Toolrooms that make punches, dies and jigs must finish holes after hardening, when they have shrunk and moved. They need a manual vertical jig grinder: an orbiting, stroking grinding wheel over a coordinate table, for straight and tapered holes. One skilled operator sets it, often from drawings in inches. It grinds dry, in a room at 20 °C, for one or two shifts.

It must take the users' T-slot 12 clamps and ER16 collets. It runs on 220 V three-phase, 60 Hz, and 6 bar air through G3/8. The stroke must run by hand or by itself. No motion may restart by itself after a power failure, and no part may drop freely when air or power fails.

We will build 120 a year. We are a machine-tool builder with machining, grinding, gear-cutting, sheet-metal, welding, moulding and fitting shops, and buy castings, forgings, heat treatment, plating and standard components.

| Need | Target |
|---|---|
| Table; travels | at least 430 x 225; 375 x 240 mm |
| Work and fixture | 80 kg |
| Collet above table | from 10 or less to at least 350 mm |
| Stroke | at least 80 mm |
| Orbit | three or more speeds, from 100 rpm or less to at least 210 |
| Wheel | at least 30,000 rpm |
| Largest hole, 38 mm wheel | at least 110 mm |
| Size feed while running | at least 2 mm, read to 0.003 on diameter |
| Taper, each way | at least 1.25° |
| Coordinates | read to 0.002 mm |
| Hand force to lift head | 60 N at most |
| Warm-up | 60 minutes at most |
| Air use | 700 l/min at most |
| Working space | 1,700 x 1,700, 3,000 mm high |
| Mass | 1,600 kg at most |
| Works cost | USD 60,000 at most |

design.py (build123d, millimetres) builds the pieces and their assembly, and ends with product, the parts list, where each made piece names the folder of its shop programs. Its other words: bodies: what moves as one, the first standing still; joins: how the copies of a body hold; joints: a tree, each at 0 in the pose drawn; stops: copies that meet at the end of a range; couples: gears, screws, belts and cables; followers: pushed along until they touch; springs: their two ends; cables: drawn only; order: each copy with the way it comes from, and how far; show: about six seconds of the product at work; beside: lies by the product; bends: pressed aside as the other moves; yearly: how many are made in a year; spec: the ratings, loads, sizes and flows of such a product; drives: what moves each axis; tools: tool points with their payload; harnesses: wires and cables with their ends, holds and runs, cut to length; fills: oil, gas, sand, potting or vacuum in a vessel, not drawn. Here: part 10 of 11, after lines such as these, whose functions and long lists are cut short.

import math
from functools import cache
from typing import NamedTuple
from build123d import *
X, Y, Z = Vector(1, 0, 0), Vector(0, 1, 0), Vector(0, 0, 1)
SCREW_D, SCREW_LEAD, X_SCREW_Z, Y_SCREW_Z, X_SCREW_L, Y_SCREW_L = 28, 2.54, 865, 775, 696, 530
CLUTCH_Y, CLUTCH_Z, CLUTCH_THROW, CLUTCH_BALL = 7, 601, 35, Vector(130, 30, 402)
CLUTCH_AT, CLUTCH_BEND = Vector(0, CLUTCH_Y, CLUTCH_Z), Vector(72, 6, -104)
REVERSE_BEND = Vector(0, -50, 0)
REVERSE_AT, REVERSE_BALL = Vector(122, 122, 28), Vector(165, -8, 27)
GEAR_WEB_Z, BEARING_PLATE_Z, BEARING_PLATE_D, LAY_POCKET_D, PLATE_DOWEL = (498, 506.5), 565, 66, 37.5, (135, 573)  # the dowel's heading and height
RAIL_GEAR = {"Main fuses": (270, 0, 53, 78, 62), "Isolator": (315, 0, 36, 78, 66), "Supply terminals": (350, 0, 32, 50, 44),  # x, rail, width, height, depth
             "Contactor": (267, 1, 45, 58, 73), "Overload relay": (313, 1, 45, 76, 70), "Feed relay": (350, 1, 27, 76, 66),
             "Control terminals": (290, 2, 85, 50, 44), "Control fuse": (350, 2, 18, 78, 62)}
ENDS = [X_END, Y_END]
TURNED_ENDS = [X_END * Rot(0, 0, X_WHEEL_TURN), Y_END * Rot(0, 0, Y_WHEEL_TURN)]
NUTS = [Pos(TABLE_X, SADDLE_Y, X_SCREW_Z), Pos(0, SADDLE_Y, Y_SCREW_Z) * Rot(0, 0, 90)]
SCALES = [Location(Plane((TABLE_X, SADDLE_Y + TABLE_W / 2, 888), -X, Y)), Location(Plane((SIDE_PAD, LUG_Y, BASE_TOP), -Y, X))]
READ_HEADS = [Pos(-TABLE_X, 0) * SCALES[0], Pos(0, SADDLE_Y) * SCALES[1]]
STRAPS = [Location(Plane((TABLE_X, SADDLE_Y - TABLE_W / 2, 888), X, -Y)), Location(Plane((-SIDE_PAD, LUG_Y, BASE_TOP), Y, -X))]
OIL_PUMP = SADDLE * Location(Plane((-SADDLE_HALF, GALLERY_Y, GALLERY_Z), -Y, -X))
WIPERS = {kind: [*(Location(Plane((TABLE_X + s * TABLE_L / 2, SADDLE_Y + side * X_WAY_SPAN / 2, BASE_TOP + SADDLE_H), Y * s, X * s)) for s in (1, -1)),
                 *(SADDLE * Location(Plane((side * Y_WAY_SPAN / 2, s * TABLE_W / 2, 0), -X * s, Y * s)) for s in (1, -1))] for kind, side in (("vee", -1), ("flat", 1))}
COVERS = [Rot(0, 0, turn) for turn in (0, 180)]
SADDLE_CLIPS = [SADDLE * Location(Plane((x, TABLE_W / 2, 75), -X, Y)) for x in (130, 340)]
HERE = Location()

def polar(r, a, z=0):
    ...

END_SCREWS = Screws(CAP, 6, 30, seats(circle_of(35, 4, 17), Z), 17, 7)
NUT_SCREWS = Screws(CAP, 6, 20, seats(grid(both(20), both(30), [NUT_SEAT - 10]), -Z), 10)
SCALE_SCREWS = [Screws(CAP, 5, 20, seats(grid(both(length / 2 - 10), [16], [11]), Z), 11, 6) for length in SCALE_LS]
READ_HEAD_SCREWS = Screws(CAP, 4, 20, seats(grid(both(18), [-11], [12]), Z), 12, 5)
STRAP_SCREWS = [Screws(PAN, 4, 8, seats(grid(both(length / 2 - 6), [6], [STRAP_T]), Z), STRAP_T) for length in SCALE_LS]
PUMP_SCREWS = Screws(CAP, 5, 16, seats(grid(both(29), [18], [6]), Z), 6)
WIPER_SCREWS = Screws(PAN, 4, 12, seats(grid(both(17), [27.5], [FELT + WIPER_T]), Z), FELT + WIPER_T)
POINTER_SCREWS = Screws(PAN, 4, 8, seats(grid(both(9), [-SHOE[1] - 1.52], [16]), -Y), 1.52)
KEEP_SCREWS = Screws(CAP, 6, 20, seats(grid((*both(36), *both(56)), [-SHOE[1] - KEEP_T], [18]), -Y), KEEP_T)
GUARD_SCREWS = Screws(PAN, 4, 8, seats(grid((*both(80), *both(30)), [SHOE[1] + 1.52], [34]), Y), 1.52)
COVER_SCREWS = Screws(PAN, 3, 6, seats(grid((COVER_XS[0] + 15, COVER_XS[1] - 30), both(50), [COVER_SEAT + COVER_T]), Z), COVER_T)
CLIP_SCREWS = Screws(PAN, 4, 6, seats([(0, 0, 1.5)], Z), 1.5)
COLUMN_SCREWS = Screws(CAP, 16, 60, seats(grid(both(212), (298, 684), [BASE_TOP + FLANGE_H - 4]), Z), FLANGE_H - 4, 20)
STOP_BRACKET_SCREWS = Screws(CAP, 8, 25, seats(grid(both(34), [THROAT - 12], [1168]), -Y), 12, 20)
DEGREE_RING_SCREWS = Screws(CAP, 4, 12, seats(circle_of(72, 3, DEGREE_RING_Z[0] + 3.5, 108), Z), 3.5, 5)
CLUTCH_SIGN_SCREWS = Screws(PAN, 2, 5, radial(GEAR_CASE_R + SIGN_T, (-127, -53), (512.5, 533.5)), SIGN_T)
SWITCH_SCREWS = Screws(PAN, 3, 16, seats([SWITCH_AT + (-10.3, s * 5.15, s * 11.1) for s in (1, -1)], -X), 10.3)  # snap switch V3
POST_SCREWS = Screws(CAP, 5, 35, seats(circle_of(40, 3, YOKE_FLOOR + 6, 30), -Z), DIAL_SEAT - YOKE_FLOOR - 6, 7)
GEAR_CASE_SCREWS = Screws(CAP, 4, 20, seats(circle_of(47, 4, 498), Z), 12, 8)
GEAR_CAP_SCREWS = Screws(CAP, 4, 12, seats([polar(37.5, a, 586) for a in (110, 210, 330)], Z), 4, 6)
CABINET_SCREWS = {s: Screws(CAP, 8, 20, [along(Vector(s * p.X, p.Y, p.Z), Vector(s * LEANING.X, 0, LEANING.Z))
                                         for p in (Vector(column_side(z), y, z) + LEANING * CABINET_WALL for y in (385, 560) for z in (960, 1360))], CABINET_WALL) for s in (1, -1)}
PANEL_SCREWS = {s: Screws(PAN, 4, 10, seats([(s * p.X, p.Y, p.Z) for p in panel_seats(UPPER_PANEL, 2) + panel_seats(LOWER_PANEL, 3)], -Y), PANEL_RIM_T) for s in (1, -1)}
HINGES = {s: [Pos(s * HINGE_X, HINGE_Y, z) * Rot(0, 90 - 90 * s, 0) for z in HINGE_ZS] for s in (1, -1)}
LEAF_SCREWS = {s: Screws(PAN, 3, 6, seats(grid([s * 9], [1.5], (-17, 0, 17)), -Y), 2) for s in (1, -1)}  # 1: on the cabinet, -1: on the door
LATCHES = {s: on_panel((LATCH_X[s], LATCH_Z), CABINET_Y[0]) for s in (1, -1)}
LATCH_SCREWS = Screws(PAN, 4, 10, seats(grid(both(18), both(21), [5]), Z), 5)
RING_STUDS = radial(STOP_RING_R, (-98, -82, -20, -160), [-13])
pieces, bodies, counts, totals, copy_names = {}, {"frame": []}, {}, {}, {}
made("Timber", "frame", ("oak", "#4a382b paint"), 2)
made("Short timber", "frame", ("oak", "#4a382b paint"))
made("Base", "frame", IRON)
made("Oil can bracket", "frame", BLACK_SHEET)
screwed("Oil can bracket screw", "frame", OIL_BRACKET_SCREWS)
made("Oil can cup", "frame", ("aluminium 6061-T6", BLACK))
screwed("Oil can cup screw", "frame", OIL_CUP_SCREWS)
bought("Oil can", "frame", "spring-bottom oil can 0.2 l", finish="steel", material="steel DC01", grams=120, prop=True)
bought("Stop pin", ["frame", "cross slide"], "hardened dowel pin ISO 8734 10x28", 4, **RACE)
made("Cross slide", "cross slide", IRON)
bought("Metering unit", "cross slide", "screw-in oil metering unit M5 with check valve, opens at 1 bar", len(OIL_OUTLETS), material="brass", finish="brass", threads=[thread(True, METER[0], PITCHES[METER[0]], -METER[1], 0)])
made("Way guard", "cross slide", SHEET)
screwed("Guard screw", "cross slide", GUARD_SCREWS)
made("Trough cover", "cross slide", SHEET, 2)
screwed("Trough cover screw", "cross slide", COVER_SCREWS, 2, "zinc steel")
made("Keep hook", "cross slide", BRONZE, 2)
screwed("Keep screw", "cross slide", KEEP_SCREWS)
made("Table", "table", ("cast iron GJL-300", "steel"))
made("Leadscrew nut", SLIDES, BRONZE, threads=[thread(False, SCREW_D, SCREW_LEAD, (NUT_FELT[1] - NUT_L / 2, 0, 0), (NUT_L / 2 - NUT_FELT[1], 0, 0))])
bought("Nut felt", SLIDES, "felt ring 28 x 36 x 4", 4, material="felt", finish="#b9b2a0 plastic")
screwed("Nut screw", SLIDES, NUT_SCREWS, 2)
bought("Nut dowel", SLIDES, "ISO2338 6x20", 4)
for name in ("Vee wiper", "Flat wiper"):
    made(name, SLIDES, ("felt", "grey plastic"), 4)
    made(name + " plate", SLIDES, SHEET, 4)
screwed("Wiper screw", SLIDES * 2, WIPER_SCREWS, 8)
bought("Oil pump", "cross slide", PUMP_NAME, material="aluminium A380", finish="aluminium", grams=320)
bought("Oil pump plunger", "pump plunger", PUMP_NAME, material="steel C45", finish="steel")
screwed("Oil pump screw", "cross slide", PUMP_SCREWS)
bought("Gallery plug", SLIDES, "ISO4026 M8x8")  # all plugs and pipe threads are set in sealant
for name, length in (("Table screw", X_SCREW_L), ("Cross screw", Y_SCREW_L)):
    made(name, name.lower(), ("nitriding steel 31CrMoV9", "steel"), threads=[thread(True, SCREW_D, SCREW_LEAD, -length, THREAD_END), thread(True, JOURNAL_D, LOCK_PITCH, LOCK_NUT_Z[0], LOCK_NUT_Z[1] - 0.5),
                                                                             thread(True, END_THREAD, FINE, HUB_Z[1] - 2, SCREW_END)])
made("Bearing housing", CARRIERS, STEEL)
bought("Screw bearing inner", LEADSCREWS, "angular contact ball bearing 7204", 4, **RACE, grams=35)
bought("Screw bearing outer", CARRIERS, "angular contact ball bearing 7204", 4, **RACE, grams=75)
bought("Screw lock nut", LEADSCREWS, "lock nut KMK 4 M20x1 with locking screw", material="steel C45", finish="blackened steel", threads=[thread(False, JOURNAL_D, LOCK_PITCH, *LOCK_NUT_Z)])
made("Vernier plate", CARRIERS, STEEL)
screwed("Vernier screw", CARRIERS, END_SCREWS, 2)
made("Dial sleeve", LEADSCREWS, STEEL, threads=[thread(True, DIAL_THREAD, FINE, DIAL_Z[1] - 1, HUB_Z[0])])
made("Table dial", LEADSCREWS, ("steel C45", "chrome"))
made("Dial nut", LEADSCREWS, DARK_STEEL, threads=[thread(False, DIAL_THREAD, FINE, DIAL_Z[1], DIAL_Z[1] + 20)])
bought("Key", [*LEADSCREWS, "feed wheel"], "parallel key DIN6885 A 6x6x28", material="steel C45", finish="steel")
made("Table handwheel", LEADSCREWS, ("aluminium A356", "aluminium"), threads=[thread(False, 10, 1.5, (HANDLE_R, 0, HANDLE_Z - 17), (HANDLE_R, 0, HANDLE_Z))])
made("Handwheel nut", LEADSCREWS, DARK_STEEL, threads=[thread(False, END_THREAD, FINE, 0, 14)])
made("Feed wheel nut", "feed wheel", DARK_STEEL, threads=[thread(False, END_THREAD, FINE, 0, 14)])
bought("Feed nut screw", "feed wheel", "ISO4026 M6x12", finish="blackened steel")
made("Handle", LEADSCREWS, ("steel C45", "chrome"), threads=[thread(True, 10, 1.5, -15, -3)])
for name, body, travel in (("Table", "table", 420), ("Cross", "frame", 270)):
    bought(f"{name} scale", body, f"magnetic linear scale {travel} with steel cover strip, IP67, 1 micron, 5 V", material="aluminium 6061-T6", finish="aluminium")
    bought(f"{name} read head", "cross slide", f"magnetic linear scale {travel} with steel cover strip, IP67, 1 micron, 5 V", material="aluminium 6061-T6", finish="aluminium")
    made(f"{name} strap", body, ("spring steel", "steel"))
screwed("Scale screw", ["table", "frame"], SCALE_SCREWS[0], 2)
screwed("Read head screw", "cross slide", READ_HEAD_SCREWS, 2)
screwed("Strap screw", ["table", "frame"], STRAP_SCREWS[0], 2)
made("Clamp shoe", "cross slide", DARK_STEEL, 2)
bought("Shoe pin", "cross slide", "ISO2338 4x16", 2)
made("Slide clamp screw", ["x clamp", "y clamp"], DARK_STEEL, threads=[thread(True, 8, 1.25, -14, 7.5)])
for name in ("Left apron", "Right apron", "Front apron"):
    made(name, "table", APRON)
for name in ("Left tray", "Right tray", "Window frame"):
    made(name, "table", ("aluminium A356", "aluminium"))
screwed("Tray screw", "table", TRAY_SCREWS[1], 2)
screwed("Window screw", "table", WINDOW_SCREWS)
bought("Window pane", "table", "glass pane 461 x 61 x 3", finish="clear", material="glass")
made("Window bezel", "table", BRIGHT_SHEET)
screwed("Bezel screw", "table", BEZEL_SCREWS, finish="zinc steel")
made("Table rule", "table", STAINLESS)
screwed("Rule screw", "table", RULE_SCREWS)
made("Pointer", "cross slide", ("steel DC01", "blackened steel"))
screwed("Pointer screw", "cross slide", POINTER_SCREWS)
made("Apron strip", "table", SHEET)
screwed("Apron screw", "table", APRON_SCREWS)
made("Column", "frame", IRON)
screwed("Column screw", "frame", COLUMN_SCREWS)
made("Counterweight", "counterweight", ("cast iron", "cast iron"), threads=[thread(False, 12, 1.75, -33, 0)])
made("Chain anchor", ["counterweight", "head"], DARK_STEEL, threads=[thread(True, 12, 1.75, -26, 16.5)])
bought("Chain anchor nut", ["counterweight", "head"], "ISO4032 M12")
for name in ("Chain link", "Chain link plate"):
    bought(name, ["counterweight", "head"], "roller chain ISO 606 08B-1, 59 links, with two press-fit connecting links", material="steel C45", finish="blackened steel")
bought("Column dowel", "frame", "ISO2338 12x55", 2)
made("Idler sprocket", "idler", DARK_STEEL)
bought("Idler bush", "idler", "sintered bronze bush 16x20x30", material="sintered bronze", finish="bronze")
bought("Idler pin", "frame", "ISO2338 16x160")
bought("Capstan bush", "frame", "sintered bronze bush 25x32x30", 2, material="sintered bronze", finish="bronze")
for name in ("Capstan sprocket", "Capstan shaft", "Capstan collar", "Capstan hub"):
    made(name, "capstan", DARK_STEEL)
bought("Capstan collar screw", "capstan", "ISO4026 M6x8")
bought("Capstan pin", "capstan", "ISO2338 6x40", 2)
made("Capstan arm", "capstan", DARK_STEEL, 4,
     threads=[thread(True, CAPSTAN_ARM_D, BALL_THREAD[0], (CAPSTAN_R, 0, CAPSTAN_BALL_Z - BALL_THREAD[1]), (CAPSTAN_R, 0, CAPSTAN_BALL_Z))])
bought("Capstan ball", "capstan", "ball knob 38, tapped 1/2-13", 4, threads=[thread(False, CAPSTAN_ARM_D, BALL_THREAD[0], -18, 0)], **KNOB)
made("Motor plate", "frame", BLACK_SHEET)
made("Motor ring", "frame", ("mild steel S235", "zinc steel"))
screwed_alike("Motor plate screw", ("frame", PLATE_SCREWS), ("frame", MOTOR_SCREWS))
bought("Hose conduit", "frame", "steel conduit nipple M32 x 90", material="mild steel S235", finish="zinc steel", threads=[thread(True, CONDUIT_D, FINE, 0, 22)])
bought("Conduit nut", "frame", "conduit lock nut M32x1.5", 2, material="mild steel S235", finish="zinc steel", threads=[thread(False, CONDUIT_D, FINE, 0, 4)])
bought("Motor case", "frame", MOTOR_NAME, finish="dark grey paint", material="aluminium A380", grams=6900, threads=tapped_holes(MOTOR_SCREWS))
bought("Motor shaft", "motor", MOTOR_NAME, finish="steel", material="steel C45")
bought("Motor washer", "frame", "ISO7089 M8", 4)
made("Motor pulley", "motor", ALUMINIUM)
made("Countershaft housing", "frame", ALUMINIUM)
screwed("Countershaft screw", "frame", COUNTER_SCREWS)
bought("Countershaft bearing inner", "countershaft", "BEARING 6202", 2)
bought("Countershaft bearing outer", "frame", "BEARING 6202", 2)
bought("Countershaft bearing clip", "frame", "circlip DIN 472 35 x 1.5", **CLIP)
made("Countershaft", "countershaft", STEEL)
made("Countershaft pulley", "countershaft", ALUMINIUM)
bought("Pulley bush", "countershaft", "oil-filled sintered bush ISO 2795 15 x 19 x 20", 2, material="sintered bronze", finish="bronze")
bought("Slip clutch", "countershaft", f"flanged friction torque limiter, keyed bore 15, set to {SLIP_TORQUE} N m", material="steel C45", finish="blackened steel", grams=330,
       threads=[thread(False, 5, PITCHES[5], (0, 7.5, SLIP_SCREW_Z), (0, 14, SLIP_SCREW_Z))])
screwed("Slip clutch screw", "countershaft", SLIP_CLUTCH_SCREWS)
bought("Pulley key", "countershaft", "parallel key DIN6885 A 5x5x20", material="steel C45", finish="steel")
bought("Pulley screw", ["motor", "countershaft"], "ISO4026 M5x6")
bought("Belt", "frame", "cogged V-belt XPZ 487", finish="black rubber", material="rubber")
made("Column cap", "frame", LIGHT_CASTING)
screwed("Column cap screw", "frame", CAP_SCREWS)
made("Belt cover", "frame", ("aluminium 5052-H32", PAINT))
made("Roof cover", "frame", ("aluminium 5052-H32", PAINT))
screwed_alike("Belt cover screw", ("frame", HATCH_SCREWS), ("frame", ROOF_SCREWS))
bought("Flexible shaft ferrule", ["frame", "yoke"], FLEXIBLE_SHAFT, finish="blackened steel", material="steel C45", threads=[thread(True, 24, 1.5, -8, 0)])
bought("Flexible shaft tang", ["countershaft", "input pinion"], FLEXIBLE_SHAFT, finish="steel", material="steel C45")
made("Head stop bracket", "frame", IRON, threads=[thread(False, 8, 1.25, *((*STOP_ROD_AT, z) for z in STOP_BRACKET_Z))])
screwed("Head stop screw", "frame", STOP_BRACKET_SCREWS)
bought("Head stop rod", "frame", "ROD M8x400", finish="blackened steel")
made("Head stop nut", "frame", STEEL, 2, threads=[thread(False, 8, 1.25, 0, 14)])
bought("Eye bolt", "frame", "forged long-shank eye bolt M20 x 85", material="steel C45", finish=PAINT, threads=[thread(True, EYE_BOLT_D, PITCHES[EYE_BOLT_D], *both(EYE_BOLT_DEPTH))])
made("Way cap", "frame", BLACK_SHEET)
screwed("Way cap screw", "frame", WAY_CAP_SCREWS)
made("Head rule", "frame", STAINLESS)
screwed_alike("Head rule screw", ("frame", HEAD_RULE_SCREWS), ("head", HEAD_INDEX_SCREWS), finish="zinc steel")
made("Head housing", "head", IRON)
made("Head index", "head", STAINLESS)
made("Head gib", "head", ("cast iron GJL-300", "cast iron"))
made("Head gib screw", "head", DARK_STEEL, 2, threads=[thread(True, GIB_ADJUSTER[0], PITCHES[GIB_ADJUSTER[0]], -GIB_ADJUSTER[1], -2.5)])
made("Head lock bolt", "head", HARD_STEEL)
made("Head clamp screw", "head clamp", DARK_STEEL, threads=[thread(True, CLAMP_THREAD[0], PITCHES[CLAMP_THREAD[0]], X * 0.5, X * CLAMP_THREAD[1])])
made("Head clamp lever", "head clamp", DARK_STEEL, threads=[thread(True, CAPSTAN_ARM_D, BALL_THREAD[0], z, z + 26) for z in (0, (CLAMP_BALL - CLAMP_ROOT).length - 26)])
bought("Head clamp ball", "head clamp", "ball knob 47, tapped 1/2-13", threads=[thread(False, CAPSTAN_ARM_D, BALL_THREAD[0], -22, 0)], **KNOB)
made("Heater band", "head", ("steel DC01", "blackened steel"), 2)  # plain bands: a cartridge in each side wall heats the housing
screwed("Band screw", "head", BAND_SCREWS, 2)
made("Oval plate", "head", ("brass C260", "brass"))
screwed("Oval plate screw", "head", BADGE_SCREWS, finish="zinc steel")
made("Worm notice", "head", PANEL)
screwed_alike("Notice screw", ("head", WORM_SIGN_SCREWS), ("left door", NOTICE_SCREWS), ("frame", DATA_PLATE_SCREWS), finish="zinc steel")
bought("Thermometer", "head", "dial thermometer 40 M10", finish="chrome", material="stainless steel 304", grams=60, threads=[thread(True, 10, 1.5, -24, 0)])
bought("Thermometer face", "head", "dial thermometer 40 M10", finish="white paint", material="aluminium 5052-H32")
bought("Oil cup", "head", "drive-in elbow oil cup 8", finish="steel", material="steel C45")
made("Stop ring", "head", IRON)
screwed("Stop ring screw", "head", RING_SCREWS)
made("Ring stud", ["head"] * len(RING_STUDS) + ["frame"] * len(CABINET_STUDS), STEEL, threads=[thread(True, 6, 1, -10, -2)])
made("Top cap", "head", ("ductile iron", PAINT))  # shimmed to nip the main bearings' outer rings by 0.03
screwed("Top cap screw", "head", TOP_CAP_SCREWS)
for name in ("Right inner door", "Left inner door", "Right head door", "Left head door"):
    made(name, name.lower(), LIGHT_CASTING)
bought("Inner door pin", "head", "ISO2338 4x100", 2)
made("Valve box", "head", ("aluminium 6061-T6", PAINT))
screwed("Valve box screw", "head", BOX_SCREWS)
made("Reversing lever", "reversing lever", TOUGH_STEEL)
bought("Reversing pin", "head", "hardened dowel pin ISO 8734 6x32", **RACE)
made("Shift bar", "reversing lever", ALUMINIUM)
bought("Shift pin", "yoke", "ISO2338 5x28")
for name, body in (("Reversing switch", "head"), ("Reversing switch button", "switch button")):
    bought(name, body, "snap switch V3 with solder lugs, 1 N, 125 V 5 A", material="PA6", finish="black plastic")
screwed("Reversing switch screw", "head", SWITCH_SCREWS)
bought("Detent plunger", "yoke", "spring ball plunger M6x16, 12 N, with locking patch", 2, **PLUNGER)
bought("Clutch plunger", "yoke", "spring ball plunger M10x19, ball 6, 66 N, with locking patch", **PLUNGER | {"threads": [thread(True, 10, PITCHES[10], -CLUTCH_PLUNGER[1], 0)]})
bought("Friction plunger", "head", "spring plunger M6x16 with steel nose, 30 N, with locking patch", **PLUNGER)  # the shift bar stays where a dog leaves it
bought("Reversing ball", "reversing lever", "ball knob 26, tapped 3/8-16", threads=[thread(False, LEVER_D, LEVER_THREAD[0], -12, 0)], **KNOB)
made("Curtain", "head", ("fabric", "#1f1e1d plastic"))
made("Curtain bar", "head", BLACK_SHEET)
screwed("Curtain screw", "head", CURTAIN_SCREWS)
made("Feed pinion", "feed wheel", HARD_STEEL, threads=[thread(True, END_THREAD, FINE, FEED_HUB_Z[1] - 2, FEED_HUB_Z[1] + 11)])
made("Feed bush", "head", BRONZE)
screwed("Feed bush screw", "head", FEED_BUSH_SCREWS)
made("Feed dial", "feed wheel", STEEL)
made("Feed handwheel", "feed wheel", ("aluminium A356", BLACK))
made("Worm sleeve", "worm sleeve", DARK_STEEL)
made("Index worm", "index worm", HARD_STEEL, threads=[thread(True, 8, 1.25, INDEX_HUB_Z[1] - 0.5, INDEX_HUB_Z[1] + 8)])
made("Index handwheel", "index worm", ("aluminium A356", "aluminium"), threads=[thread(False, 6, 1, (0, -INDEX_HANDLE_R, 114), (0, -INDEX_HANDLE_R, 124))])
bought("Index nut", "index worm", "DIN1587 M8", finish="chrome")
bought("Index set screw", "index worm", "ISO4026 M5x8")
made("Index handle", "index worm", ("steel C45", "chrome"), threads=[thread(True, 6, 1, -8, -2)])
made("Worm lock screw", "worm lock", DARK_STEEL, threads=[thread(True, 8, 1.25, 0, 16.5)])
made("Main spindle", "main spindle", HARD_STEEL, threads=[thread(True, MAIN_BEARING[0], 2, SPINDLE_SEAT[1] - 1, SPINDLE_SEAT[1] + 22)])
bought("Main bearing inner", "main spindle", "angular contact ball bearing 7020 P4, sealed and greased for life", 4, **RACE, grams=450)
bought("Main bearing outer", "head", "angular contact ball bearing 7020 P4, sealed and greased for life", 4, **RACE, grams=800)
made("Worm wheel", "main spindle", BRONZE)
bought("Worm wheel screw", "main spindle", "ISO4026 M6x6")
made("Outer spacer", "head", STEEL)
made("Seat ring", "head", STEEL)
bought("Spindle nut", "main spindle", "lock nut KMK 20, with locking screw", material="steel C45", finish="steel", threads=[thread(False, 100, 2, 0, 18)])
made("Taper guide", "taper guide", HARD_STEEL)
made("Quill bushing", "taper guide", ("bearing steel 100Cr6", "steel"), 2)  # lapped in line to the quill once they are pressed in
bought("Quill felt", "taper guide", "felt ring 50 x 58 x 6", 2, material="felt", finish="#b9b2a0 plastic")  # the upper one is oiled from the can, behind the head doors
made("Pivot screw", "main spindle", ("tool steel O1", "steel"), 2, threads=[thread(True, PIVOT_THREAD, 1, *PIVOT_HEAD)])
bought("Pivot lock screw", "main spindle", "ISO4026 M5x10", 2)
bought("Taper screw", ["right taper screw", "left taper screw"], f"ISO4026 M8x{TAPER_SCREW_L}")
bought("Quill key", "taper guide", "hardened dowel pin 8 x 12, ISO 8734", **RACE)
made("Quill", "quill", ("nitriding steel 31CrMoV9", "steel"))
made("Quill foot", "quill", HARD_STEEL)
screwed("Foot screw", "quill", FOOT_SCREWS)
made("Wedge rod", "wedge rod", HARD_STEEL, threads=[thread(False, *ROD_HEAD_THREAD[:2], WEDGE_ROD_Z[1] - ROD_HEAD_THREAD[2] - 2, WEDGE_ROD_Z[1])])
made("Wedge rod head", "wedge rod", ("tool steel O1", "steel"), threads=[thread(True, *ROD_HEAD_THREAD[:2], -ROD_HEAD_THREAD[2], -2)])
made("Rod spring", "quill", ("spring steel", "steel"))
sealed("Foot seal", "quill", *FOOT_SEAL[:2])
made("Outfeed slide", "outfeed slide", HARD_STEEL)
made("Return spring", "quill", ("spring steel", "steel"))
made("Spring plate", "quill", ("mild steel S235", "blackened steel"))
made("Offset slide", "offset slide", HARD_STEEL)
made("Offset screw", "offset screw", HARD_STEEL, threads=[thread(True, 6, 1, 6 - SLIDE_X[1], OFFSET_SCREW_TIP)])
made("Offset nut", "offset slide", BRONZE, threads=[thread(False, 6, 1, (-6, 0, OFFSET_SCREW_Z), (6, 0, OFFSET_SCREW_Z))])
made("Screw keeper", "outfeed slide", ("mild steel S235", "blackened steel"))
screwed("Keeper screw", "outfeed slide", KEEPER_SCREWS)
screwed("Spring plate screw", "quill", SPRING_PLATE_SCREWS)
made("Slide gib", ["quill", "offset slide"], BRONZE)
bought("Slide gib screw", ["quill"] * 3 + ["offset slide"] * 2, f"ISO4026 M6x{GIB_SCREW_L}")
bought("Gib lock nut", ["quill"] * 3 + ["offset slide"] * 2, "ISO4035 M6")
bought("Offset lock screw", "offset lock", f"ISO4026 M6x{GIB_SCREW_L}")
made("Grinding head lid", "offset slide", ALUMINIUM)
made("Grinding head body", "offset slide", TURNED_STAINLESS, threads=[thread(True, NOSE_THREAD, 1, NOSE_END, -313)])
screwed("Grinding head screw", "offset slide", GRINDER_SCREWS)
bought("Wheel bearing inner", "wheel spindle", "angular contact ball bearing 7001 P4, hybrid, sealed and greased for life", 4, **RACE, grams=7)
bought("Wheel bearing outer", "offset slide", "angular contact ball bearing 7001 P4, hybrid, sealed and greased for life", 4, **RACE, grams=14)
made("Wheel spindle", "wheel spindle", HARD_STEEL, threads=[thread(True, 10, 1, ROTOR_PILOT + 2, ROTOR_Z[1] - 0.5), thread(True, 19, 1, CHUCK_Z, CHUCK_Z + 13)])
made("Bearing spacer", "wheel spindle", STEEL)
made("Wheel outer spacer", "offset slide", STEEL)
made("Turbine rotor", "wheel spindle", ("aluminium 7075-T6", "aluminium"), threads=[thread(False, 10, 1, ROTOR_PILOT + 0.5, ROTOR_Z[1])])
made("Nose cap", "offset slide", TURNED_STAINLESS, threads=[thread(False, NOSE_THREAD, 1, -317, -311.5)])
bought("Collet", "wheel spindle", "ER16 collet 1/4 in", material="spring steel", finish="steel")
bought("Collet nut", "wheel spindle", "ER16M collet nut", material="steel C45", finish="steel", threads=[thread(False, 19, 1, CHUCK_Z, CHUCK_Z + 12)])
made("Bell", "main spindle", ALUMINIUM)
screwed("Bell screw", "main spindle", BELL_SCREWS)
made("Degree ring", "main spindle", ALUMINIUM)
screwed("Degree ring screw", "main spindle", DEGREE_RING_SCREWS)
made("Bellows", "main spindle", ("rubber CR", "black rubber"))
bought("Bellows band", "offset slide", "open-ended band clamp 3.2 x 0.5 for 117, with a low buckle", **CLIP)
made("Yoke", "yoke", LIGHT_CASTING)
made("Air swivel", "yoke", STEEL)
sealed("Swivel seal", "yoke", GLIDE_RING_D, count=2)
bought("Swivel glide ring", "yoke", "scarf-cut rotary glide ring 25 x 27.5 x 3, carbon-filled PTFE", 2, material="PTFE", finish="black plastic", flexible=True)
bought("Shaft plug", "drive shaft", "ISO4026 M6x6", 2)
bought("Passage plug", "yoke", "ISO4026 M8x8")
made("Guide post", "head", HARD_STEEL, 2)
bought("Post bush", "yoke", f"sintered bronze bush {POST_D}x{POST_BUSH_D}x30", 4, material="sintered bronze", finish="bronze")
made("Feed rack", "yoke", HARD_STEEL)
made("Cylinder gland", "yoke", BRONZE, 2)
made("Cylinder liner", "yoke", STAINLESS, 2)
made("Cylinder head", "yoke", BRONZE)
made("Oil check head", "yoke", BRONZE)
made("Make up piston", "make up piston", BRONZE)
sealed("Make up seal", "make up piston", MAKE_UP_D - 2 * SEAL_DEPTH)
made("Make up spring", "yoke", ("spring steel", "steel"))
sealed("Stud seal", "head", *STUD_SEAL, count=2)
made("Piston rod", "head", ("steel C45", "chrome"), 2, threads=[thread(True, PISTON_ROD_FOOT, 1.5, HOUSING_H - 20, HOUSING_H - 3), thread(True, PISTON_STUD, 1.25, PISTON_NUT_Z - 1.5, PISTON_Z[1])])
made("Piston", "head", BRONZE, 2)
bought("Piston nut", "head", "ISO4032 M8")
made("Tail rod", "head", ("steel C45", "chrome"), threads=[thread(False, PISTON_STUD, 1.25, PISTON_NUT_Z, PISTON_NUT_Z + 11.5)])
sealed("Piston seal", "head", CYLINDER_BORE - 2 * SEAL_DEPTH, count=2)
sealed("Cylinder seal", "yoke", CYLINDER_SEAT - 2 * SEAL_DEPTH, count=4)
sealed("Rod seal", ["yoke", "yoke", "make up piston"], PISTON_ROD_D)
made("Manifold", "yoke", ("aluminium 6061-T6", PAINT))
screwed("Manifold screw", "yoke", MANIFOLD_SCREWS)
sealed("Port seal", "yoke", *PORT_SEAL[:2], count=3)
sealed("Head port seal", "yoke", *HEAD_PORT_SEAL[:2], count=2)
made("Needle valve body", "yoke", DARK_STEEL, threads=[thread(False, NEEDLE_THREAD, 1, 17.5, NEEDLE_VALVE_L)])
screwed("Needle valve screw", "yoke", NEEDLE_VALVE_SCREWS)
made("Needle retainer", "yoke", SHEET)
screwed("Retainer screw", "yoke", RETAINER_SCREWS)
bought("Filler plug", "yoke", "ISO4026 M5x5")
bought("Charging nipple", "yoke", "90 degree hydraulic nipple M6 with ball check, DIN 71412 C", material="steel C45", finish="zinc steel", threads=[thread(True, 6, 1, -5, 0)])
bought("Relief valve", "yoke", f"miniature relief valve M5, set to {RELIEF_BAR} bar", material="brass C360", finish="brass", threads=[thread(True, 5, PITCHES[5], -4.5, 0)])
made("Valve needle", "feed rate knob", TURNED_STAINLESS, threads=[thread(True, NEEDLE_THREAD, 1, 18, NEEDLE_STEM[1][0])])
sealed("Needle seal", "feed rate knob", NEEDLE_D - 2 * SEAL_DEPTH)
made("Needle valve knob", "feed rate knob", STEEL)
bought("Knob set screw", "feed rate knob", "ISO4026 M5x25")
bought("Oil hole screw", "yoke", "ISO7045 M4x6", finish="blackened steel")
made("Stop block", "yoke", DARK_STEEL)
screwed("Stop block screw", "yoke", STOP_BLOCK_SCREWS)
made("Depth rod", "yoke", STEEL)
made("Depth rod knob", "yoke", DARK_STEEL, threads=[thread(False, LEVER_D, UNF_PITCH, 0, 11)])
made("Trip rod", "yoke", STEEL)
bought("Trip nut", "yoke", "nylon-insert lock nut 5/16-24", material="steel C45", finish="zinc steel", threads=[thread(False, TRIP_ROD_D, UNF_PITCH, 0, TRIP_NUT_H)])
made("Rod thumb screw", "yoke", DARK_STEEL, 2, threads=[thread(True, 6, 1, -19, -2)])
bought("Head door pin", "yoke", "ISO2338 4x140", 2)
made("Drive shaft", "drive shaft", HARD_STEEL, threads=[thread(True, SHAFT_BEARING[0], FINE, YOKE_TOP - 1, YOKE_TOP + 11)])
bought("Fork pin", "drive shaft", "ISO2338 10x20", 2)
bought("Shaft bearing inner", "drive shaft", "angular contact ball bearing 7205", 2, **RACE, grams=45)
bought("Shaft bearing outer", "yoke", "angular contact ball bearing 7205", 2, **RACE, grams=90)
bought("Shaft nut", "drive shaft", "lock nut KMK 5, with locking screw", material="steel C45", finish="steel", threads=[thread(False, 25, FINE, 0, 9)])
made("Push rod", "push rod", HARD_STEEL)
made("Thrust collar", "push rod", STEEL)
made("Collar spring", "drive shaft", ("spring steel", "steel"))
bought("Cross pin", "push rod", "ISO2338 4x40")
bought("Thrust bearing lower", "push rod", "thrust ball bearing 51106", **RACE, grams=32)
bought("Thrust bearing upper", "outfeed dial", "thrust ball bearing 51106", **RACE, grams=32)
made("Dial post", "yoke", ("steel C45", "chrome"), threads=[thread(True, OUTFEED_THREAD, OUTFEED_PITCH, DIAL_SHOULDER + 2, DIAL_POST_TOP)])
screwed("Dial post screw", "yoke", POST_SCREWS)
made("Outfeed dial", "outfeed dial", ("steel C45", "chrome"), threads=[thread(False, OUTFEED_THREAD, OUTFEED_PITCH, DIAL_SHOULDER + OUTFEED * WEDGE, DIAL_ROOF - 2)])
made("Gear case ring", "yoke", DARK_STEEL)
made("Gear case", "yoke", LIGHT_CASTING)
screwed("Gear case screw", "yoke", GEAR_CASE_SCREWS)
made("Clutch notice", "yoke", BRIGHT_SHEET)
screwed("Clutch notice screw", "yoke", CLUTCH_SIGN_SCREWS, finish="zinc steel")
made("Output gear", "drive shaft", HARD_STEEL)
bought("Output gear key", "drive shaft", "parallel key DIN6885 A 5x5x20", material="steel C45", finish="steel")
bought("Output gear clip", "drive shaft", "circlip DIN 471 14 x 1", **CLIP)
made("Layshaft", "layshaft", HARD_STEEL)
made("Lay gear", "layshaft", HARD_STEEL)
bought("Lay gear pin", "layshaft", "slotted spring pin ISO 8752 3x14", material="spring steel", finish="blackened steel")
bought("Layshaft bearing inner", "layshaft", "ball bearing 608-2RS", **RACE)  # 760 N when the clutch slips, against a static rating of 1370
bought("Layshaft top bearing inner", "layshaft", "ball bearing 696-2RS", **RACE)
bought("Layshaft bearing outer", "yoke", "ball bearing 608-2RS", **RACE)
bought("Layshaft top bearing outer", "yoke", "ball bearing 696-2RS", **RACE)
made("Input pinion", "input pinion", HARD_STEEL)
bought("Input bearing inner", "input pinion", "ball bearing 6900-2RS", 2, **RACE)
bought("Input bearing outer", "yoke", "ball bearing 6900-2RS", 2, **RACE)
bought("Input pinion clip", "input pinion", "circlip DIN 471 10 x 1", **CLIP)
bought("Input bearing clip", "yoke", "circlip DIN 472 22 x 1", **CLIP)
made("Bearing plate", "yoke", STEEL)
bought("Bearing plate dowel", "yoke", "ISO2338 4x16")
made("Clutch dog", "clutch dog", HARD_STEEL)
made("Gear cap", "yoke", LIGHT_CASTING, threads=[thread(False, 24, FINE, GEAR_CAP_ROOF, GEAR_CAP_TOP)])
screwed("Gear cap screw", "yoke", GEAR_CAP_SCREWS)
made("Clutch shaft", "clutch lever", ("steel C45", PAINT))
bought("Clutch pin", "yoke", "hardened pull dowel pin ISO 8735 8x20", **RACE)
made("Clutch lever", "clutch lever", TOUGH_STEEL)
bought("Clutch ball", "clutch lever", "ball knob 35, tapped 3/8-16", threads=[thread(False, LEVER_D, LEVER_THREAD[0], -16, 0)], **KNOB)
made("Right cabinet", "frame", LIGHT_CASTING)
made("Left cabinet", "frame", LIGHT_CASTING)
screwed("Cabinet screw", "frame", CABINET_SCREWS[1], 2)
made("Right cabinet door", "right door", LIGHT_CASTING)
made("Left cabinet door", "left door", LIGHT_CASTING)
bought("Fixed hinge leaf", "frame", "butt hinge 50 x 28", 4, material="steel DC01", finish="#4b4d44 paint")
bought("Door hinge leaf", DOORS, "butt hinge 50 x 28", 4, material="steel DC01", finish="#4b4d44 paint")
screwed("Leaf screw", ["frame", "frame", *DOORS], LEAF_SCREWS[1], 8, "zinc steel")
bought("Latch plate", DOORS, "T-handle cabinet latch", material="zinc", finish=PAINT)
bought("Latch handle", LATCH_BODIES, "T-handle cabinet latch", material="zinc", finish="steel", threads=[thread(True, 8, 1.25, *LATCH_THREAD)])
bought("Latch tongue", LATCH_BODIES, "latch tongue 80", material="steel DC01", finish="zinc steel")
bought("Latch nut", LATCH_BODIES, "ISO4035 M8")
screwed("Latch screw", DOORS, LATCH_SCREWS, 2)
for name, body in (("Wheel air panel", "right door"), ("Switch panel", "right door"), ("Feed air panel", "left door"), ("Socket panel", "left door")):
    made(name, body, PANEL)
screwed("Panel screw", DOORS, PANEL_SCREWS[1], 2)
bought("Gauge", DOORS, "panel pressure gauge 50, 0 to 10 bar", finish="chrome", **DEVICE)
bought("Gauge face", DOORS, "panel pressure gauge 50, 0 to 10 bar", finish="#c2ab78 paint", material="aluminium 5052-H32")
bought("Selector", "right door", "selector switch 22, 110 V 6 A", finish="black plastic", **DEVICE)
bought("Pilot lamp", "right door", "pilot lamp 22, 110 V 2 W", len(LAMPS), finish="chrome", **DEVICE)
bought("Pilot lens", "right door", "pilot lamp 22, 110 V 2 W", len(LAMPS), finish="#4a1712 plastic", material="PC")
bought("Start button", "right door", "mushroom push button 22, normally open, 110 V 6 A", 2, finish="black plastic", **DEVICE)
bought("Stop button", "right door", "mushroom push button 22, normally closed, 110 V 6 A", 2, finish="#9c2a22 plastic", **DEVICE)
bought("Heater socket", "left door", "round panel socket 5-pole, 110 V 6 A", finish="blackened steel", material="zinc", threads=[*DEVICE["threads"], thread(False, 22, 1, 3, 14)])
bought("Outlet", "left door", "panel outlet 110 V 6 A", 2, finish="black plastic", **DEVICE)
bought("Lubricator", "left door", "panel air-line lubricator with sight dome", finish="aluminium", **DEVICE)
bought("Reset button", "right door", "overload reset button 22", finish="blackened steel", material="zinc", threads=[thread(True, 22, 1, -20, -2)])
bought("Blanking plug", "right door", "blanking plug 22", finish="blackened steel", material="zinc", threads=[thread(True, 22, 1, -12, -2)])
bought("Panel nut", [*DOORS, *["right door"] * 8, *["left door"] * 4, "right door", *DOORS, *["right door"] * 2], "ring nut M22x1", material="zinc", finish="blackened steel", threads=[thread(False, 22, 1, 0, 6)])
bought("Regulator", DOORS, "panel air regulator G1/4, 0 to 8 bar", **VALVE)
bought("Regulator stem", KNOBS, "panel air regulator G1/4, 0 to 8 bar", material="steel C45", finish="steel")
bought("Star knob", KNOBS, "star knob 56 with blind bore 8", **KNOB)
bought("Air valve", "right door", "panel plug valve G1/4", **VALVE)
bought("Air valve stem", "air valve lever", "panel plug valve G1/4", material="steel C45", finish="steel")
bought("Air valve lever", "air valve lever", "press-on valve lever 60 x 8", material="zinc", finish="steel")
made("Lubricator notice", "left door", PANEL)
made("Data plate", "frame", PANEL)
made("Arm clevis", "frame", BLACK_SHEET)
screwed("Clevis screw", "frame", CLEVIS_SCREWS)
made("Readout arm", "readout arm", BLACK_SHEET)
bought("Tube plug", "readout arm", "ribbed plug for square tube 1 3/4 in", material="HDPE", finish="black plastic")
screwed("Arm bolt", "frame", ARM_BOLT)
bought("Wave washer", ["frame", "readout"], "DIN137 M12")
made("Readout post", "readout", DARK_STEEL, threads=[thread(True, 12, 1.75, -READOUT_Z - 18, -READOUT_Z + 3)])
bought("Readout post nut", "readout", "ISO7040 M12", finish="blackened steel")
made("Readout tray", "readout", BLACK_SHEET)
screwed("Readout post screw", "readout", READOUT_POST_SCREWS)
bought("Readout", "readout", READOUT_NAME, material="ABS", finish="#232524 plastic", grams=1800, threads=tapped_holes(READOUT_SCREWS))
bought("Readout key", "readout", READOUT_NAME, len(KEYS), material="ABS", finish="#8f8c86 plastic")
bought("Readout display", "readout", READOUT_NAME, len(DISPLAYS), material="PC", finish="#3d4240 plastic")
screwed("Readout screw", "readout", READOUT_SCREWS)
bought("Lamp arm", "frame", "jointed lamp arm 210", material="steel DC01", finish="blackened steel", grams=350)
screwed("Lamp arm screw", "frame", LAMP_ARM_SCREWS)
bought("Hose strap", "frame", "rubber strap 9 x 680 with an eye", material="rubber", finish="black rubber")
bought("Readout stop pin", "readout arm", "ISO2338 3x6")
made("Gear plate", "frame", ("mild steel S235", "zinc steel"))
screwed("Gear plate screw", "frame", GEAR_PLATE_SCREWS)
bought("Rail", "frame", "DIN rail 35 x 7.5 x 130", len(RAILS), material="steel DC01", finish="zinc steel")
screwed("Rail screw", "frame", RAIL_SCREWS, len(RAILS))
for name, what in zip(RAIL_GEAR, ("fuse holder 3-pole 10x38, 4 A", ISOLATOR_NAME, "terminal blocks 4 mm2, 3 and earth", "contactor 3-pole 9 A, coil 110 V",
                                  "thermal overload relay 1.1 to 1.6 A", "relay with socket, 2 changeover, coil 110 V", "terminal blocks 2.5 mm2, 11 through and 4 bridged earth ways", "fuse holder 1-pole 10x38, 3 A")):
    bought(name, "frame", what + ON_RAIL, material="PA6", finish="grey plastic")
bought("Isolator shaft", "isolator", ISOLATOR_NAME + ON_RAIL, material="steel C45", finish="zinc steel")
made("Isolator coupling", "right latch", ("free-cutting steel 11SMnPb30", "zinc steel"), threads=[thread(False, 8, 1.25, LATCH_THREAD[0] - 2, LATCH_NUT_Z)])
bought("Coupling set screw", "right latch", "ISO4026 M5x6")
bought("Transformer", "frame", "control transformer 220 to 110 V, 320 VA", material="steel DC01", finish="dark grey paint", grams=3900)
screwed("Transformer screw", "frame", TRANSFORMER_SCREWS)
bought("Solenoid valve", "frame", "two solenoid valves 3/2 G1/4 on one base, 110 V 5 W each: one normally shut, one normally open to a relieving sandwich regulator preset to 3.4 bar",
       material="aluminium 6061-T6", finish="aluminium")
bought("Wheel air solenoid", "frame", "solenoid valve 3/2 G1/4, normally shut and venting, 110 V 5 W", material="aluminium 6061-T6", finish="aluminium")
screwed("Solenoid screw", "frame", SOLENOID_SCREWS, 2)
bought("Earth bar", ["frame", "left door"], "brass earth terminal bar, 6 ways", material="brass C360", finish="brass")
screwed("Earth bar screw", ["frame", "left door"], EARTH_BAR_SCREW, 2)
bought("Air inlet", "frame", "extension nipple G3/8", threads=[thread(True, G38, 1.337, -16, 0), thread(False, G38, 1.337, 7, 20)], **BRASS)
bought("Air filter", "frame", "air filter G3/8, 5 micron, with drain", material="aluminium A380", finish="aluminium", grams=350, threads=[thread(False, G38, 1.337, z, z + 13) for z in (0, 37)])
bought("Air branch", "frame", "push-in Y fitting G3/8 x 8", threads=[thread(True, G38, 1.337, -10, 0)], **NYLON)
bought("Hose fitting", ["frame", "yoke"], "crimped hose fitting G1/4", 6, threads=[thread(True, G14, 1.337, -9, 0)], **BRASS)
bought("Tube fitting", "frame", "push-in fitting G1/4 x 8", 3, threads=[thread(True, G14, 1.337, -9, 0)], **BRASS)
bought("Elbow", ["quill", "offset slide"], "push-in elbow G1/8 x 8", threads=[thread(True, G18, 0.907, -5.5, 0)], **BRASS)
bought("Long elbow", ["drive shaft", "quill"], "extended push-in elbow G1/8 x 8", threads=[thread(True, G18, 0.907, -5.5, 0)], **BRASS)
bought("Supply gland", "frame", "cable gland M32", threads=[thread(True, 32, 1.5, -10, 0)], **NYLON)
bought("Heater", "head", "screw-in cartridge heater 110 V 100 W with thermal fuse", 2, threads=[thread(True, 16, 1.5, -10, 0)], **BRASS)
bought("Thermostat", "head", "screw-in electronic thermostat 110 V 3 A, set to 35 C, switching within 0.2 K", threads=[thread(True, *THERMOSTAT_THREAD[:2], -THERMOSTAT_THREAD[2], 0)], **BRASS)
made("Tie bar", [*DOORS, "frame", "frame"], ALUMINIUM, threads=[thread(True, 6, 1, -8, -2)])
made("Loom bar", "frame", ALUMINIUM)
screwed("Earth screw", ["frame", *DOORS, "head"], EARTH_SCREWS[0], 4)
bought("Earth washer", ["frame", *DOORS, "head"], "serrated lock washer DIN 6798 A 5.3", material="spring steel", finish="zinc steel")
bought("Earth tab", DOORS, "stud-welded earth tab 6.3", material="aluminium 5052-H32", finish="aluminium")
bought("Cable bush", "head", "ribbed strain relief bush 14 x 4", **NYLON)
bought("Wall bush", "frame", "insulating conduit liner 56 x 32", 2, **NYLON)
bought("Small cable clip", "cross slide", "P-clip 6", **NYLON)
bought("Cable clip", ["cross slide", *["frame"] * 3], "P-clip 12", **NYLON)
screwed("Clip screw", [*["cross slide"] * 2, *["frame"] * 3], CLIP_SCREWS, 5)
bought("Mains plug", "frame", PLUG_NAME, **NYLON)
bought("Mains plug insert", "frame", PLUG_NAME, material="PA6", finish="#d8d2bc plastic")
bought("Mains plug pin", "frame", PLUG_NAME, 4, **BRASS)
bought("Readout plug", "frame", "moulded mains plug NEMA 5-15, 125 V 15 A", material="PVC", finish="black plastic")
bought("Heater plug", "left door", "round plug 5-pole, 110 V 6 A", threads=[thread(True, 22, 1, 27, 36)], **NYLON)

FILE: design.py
def copies(*names):
    """A name without a number stands for all copies of that piece."""
    return [copy_names.get(copy, copy) for name in names for copy in ([f"{name}-{k + 1}" for k in range(counts[name])] if name in counts else [name])]


def joined(how, *pairs):
    return [[a, b, how] for first, second in pairs for a, b in zip(copies(first), copies(second) * len(copies(first)))]


joins = [
    *joined("rests", ("Base", "Timber-1"), ("Base", "Timber-2"), ("Base", "Short timber"), ("Oil can", "Oil can cup")),
    *joined("solder", ("Capstan arm", "Capstan hub")),  # silver-brazed by torch
    *joined("glue", ("Depth rod knob", "Depth rod"), ("Star knob", "Regulator stem"), ("Window pane", "Window frame")),  # the knobs with retaining compound; the pane is bedded in sealant
    *joined("press", ("Stop pin-1", "Base"), ("Stop pin-2", "Base"), ("Stop pin-3", "Cross slide"), ("Stop pin-4", "Cross slide"),
            ("Idler pin", "Column"), ("Capstan pin", "Capstan shaft"), ("Capstan pin-1", "Capstan sprocket"),
            ("Capstan pin-2", "Capstan hub"), ("Idler bush", "Idler sprocket"), ("Capstan bush", "Column"), ("Wall bush", "Column"), ("Cable bush", "Head housing"), ("Column dowel", "Base"), ("Tube plug", "Readout arm"),
            ("Nut dowel-1", "Table"), ("Nut dowel-2", "Table"), ("Nut dowel-3", "Cross slide"), ("Nut dowel-4", "Cross slide"),
            *[(f"Nut felt-{k}", f"Leadscrew nut-{(k + 1) // 2}") for k in (1, 2, 3, 4)],
            ("Oil cup", "Head housing"), ("Inner door pin", "Top cap"), ("Reversing pin", "Valve box"), ("Shift pin", "Depth rod"),
            ("Quill bushing", "Taper guide"), ("Quill felt", "Taper guide"), ("Quill key", "Taper guide"), ("Offset nut", "Offset slide"), ("Guide post", "Head housing"),
            ("Cylinder liner", "Yoke"), ("Lay gear", "Layshaft"), ("Lay gear pin", "Layshaft"), ("Layshaft bearing inner", "Layshaft"), ("Layshaft top bearing inner", "Layshaft"), ("Bearing plate dowel", "Gear case"),
            ("Post bush", "Yoke"), ("Air swivel", "Yoke"), ("Feed rack", "Yoke"), ("Head door pin", "Yoke"), ("Fork pin", "Drive shaft"), ("Cross pin", "Push rod"), ("Cross pin", "Thrust collar"),
            ("Clutch pin", "Gear cap"), ("Thrust bearing lower", "Thrust collar"), ("Thrust bearing upper", "Outfeed dial"),
            ("Air valve lever", "Air valve stem"), ("Pulley bush", "Countershaft pulley"), ("Countershaft bearing inner", "Countershaft"), ("Shaft bearing outer", "Yoke"),
            ("Shaft bearing inner", "Drive shaft"), ("Bellows", "Bell"), ("Readout stop pin", "Readout arm"), ("Shoe pin", "Cross slide"), ("Hose strap", "Lamp arm")),
    *joined("linked", *[(f"Chain link-{k}", f"Chain anchor-{k}") for k in (1, 2)]),
    *joined("press", *[(f"Chain link plate-{k}", f"Chain link-{k}") for k in (1, 2)]),
    *joined("weld", ("Earth tab-1", "Switch panel"), ("Earth tab-2", "Socket panel")),
    *joined("snap", *((name, f"Rail-{rail + 1}") for name, (_, rail, *_) in RAIL_GEAR.items())),
]


def put(names, way=None, travel=60):
    """A step of the assembly: what is put, the way it comes from, and how far."""
    return {"put": copies(*names.split(", ")), **({"from": list(way), "travel": travel} if way else {})}


def led(names, *moves):
    return {**put(names), "path": [list(move) for move in moves]}


def group(name, *steps):
    return {"group": name, "steps": list(steps)}


def fasten(name, screws, *places, first=1, approach=()):
    """Steps that drive a set of screws, one step for each way that they go in."""
    steps = {}
    for k, seat in enumerate((place * seat for place in places or [HERE] for seat in screws.seats), first):
        steps.setdefault(tuple(round(v, 5) for v in Plane(seat).z_dir), []).append(f"{name}-{k}")
    return [led(", ".join(names), Vector(way) * (screws.length + 2), *approach) for way, names in steps.items()]


def bearing(name, k, way, travel):
    return put(f"{name} inner-{k}, {name} outer-{k}", way, travel)


def leadscrew_steps(k, screw, length):
    out = Plane(ENDS[k - 1]).z_dir
    return [put(screw, out, length + 10), put(f"Bearing housing-{k}", out, 160), bearing("Screw bearing", 2 * k - 1, out, 160), bearing("Screw bearing", 2 * k, out, 160),
            put(f"Screw lock nut-{k}", out, 130), put(f"Vernier plate-{k}", out, 130), *fasten("Vernier screw", END_SCREWS, ENDS[k - 1], first=4 * k - 3), put(f"Key-{k}", Plane(TURNED_ENDS[k - 1]).x_dir, 10),
            put(f"Dial sleeve-{k}", out, 130), put(f"Table dial-{k}", out, 130), put(f"Dial nut-{k}", out, 100), put(f"Table handwheel-{k}", out, 80), put(f"Handwheel nut-{k}", out), put(f"Handle-{k}", out)]


def scale_and_clamp_steps(k, name):
    back, front = Plane(SCALES[k]).z_dir, Plane(STRAPS[k]).z_dir
    return [put(f"{name} scale, {name} read head", back), *fasten("Scale screw", SCALE_SCREWS[k], SCALES[k], first=2 * k + 1), *fasten("Read head screw", READ_HEAD_SCREWS, READ_HEADS[k], first=2 * k + 1, approach=[back * 220]),
            put(f"{name} strap, Shoe pin-{k + 1}", front), *fasten("Strap screw", STRAP_SCREWS[k], STRAPS[k], first=2 * k + 1), put(f"Clamp shoe-{k + 1}", front), put(f"Slide clamp screw-{k + 1}", front)]


def wiper_steps(*ks):
    return [step for k in ks for kind, first in (("vee", 0), ("flat", 8)) for place in [WIPERS[kind][k - 1]] for step in (
        put(f"{kind.title()} wiper-{k}", Plane(place).z_dir, 15), put(f"{kind.title()} wiper plate-{k}", Plane(place).z_dir, 15), *fasten("Wiper screw", WIPER_SCREWS, place, first=first + 2 * k - 1))]


def numbers(name, ks):
    return ", ".join(f"{name}-{k}" for k in ks)


def cylinder_groups(k, nut, head, *more):
    return [group(f"gland {k}", put(f"Cylinder gland-{k}"), put(f"Cylinder seal-{2 * k - 1}", -Z, 15), put(f"Rod seal-{k}", Z, 15)),
            group(f"piston {k}", put(f"Piston rod-{k}"), put(f"Stud seal-{k}", Z, 25), put(f"Piston-{k}", Z), put(f"Piston seal-{k}", Z, 20), put(nut, Z)),
            group(f"cylinder head {k}", put(head), put(f"Cylinder seal-{2 * k}", -Z, 15), *more)]


def door_steps(side, k, name, inside, panels, devices, nuts, *more):
    leaves = [2 * k - 1, 2 * k]
    return [put(f"{name} cabinet", X * side, 100), put(f"Ring stud-{len(RING_STUDS) + k}", X * side, 15), *fasten("Cabinet screw", CABINET_SCREWS[side], first=4 * k - 3, approach=[X * 30 * side + Z * 25, -Y * 280]), *inside, led(f"Tie bar-{k + 2}", -Y * 15, X * 30 * side, -Y * 280),
            group(f"{name} door", put(f"{name} cabinet door"), put(f"Tie bar-{k}, Earth washer-{k + 1}", Y), put(f"Earth screw-{k + 1}", Y), put(panels, -Y), put(f"Earth tab-{k}", Y), *fasten("Panel screw", PANEL_SCREWS[side], first=10 * k - 9),
                  put(f"Gauge-{k}, Gauge face-{k}, {devices}", -Y), put(numbers("Panel nut", nuts), Y), put(f"Regulator-{k}, Regulator stem-{k}", Y), put(f"Panel nut-{15 + k}", -Y), put(f"Star knob-{k}", -Y),
                  put(f"Latch plate-{k}, Latch handle-{k}", -Y), *fasten("Latch screw", LATCH_SCREWS, LATCHES[side], first=4 * k - 3), put(f"Latch tongue-{k}", Y), put(f"Latch nut-{k}", Y), *more),
            led(f"@{name} door", Z * 25, -Y * 130, X * 300 * side), put(numbers("Fixed hinge leaf", leaves) + ", " + numbers("Door hinge leaf", leaves), -Y),
            *fasten("Leaf screw", LEAF_SCREWS[1], *HINGES[side], first=6 * k - 5), *fasten("Leaf screw", LEAF_SCREWS[-1], *HINGES[side], first=6 * k + 7)]


order = [
    put("Timber, Short timber"), put("Base", Z), put("Stop pin-1, Stop pin-2", Z),
    *[group(f"nut {k}", put(f"Leadscrew nut-{k}"), put(f"Nut felt-{2 * k - 1}", way, 10), put(f"Nut felt-{2 * k}", -way, 10)) for k, way in enumerate((X, Y), 1)],
    group("cross slide", put("Cross slide"), put(numbers("Metering unit", (1, 2, 3)), -Z), put("Stop pin-3, Stop pin-4, Metering unit-4, Metering unit-5", Z),
          put("Trough cover", Z), *fasten("Trough cover screw", COVER_SCREWS, *COVERS), put("@nut 2", -Z), *fasten("Nut screw", NUT_SCREWS, NUTS[1], first=5),
          put("Nut dowel-3, Nut dowel-4", -Z), put("Gallery plug-2", Y), put("Oil pump, Oil pump plunger", -X), *fasten("Oil pump screw", PUMP_SCREWS, OIL_PUMP)),
    put("@cross slide", Z, 100), *wiper_steps(3, 4), *[led(f"Keep hook-{k}", X * -12 * s, Z * 140) for k, s in enumerate((1, -1), 1)], *fasten("Keep screw", KEEP_SCREWS),
    put("Way guard", Y), *fasten("Guard screw", GUARD_SCREWS),
    group("table", put("Table"), put("@nut 1", -Z), *fasten("Nut screw", NUT_SCREWS, NUTS[0]), put("Nut dowel-1, Nut dowel-2", -Z), put("Gallery plug-1", Y)),
    put("@table", Z, 100), *wiper_steps(1, 2),
    *leadscrew_steps(1, "Table screw", X_SCREW_L), *leadscrew_steps(2, "Cross screw", Y_SCREW_L), *scale_and_clamp_steps(0, "Table"), *scale_and_clamp_steps(1, "Cross"),
    put("Pointer", -Y), *fasten("Pointer screw", POINTER_SCREWS, approach=[-Y * 15, X * 50, Z * 45, X * 600]), put("Small cable clip, Cable clip-1", Y), *fasten("Clip screw", CLIP_SCREWS, *SADDLE_CLIPS),

    *[group(f"chain anchor {k}", put(f"Chain anchor-{k}"), put(f"Chain anchor nut-{k}", -Z), put(f"Chain link-{k}", -X), put(f"Chain link plate-{k}", X)) for k in (1, 2)],
    group("counterweight", put("Counterweight"), put("@chain anchor 1", Z)),
    group("column", put("Column"), put("Eye bolt", Z), led("Capstan bush-1", X * 120, Y * 80, Z * 220), put("Capstan bush-2, Wall bush-1", X), put("Loom bar", X, 400), put("Wall bush-2", -X), put("@counterweight", -Z, 550)),
    put("@column", Z, 100), *fasten("Column screw", COLUMN_SCREWS), put("Column dowel", Z),
    put("Head stop bracket", -Y), *fasten("Head stop screw", STOP_BRACKET_SCREWS), put("Head stop rod", Z), put("Head stop nut-1", Z, 400), put("Head stop nut-2", Z, 400),

    group("taper guide", put("Taper guide"), put("Quill bushing-1", -Z), put("Quill bushing-2", Z), put("Quill felt-1", -Z), put("Quill felt-2", Z), put("Quill", -Z, 330), put("Quill key", Y, 20)),
    group("spindle", put("Main spindle"), put("@taper guide", Z, 420), put("Pivot screw-1", Y, 35), put("Pivot screw-2", -Y, 35), put("Pivot lock screw", -Z, 40), bearing("Main bearing", 1, Z, 270), bearing("Main bearing", 2, Z, 270),
          put("Seat ring", Z, 220), put("Worm wheel", Z, 220), put("Worm wheel screw", X, 30), put("Outer spacer", Z, 220), bearing("Main bearing", 3, Z, 160), bearing("Main bearing", 4, Z, 160), put("Spindle nut", Z, 110), put("Taper screw-1", X, 25), put("Taper screw-2", -X, 25)),
    group("outfeed dial", put("Outfeed dial"), put("Thrust bearing upper, Thrust bearing lower", -Z), put("Thrust collar", -Z), put("Dial post", -Z)),
    group("gear case", put("Gear case"), bearing("Layshaft bearing", 1, Z, 80), put("Clutch notice", -Y), *fasten("Clutch notice screw", CLUTCH_SIGN_SCREWS)),
    group("layshaft", put("Layshaft"), put("Lay gear", Z), put("Lay gear pin", X, 20), bearing("Layshaft top bearing", 1, Z, 10)),
    group("countershaft pulley", put("Countershaft pulley"), put("Pulley bush-1", -Z), put("Pulley bush-2", Z)),
    group("bearing plate", put("Bearing plate"), bearing("Input bearing", 1, Z, 20), bearing("Input bearing", 2, Z, 20), put("Input bearing clip", Z, 10), put("Input pinion", -Z), put("Input pinion clip", Z, 30)),
    group("air swivel", put("Air swivel"), put("Swivel seal-1", -Z, 15), put("Swivel seal-2", Z, 15), put("Swivel glide ring-1", -Z, 15), put("Swivel glide ring-2", Z, 15)),
    *cylinder_groups(1, "Piston nut", "Cylinder head"), group("make up piston", put("Make up piston"), put("Make up seal", -Z, 15), put("Rod seal-3", -Z, 15)),
    *cylinder_groups(2, "Tail rod", "Oil check head", put("@make up piston", Z), put("Make up spring", Z)),
    group("yoke", put("Yoke"), put("Post bush-1, Post bush-2, Feed rack", -Z), put("Post bush-3, Post bush-4", Z, 140), put("@air swivel", Z, 90), put("Passage plug", Y), put("Oil hole screw", X), put("Detent plunger", -Y, 25),
          put("@gland 1", Z, 220), put("@gland 2", Z, 220), put("Cylinder liner", Z, 210), put("@outfeed dial", -Y, 160), *fasten("Dial post screw", POST_SCREWS),
          put("Collar spring", -Z), bearing("Shaft bearing", 1, -Z, 30), bearing("Shaft bearing", 2, Z, 30), put("Drive shaft", -Z, 230), put("Shaft nut", Z), put("Shaft plug", -Z), put("Push rod", -Z, 130), put("Cross pin", X, 90),
          put("Output gear key", X, 10), put("Gear case ring", Z), put("@gear case", Z), *fasten("Gear case screw", GEAR_CASE_SCREWS, approach=[Z * 90]), put("Output gear", Z, 70), put("Output gear clip", Z),
          put("@layshaft", Z, 80), put("@bearing plate", Z), put("Bearing plate dowel", polar(1, PLATE_DOWEL[0]), 20), put("Clutch dog", Z), put("Gear cap", Z), *fasten("Gear cap screw", GEAR_CAP_SCREWS),
          group("clutch lever", put("Clutch shaft"), put("Clutch lever", -Z, 20), put("Clutch ball", (CLUTCH_BALL - CLUTCH_AT - CLUTCH_BEND).normalized(), 20)), put("@clutch lever", X), put("Clutch pin, Clutch plunger", Y, 40)),
    group("valve box", put("Valve box"), put("Shift bar", -X), led("Reversing switch, Reversing switch button", Y * 2, -X * 40), *fasten("Reversing switch screw", SWITCH_SCREWS), put("Trip rod", Z, 140),
          led("Trip nut", -Z * 11.5, -X * 30), put("Reversing lever", -Y, 80), put("Reversing pin, Friction plunger", X), put("Reversing ball", (REVERSE_BALL - REVERSE_AT - REVERSE_BEND).normalized(), 20)),
    group("depth rod", put("Depth rod"), put("Shift pin", -Z), put("Depth rod knob", Z)),
    group("manifold", put("Manifold"), put("Port seal-1, Head port seal", -Z)),
    group("needle valve", put("Needle valve body"), put("Port seal-2, Port seal-3", -X), put("Filler plug", Z), put("Charging nipple", -Z, 10), put("Relief valve", Y, 10)),
    group("needle", put("Valve needle"), put("Needle seal", -X, 15)),
    group("wedge rod", put("Wedge rod"), put("Wedge rod head", Z)),
    group("bell", put("Bell"), put("Degree ring", Z), *fasten("Degree ring screw", DEGREE_RING_SCREWS)),
    group("offset screw", put("Offset screw"), put("Screw keeper", Z)),
    group("quill foot", put("Quill foot"), put("Foot seal", Z)),
    group("offset slide", put("Offset slide"), put("Offset nut", Z)),
    group("worm", put("Worm sleeve"), put("Index worm", Y, 140)),
    group("wheel spindle", put("Wheel spindle"), bearing("Wheel bearing", 1, Z, 70), bearing("Wheel bearing", 2, Z, 70), put("Bearing spacer, Wheel outer spacer", Z), bearing("Wheel bearing", 3, Z, 40), bearing("Wheel bearing", 4, Z, 40)),
    group("grinding head", put("Grinding head body"), put("@wheel spindle", -Z, 80), put("Nose cap", -Z), put("Turbine rotor", Z), put("Collet", -Z), put("Collet nut", -Z), put("Grinding head lid", Z), put("Elbow-2", Z)),
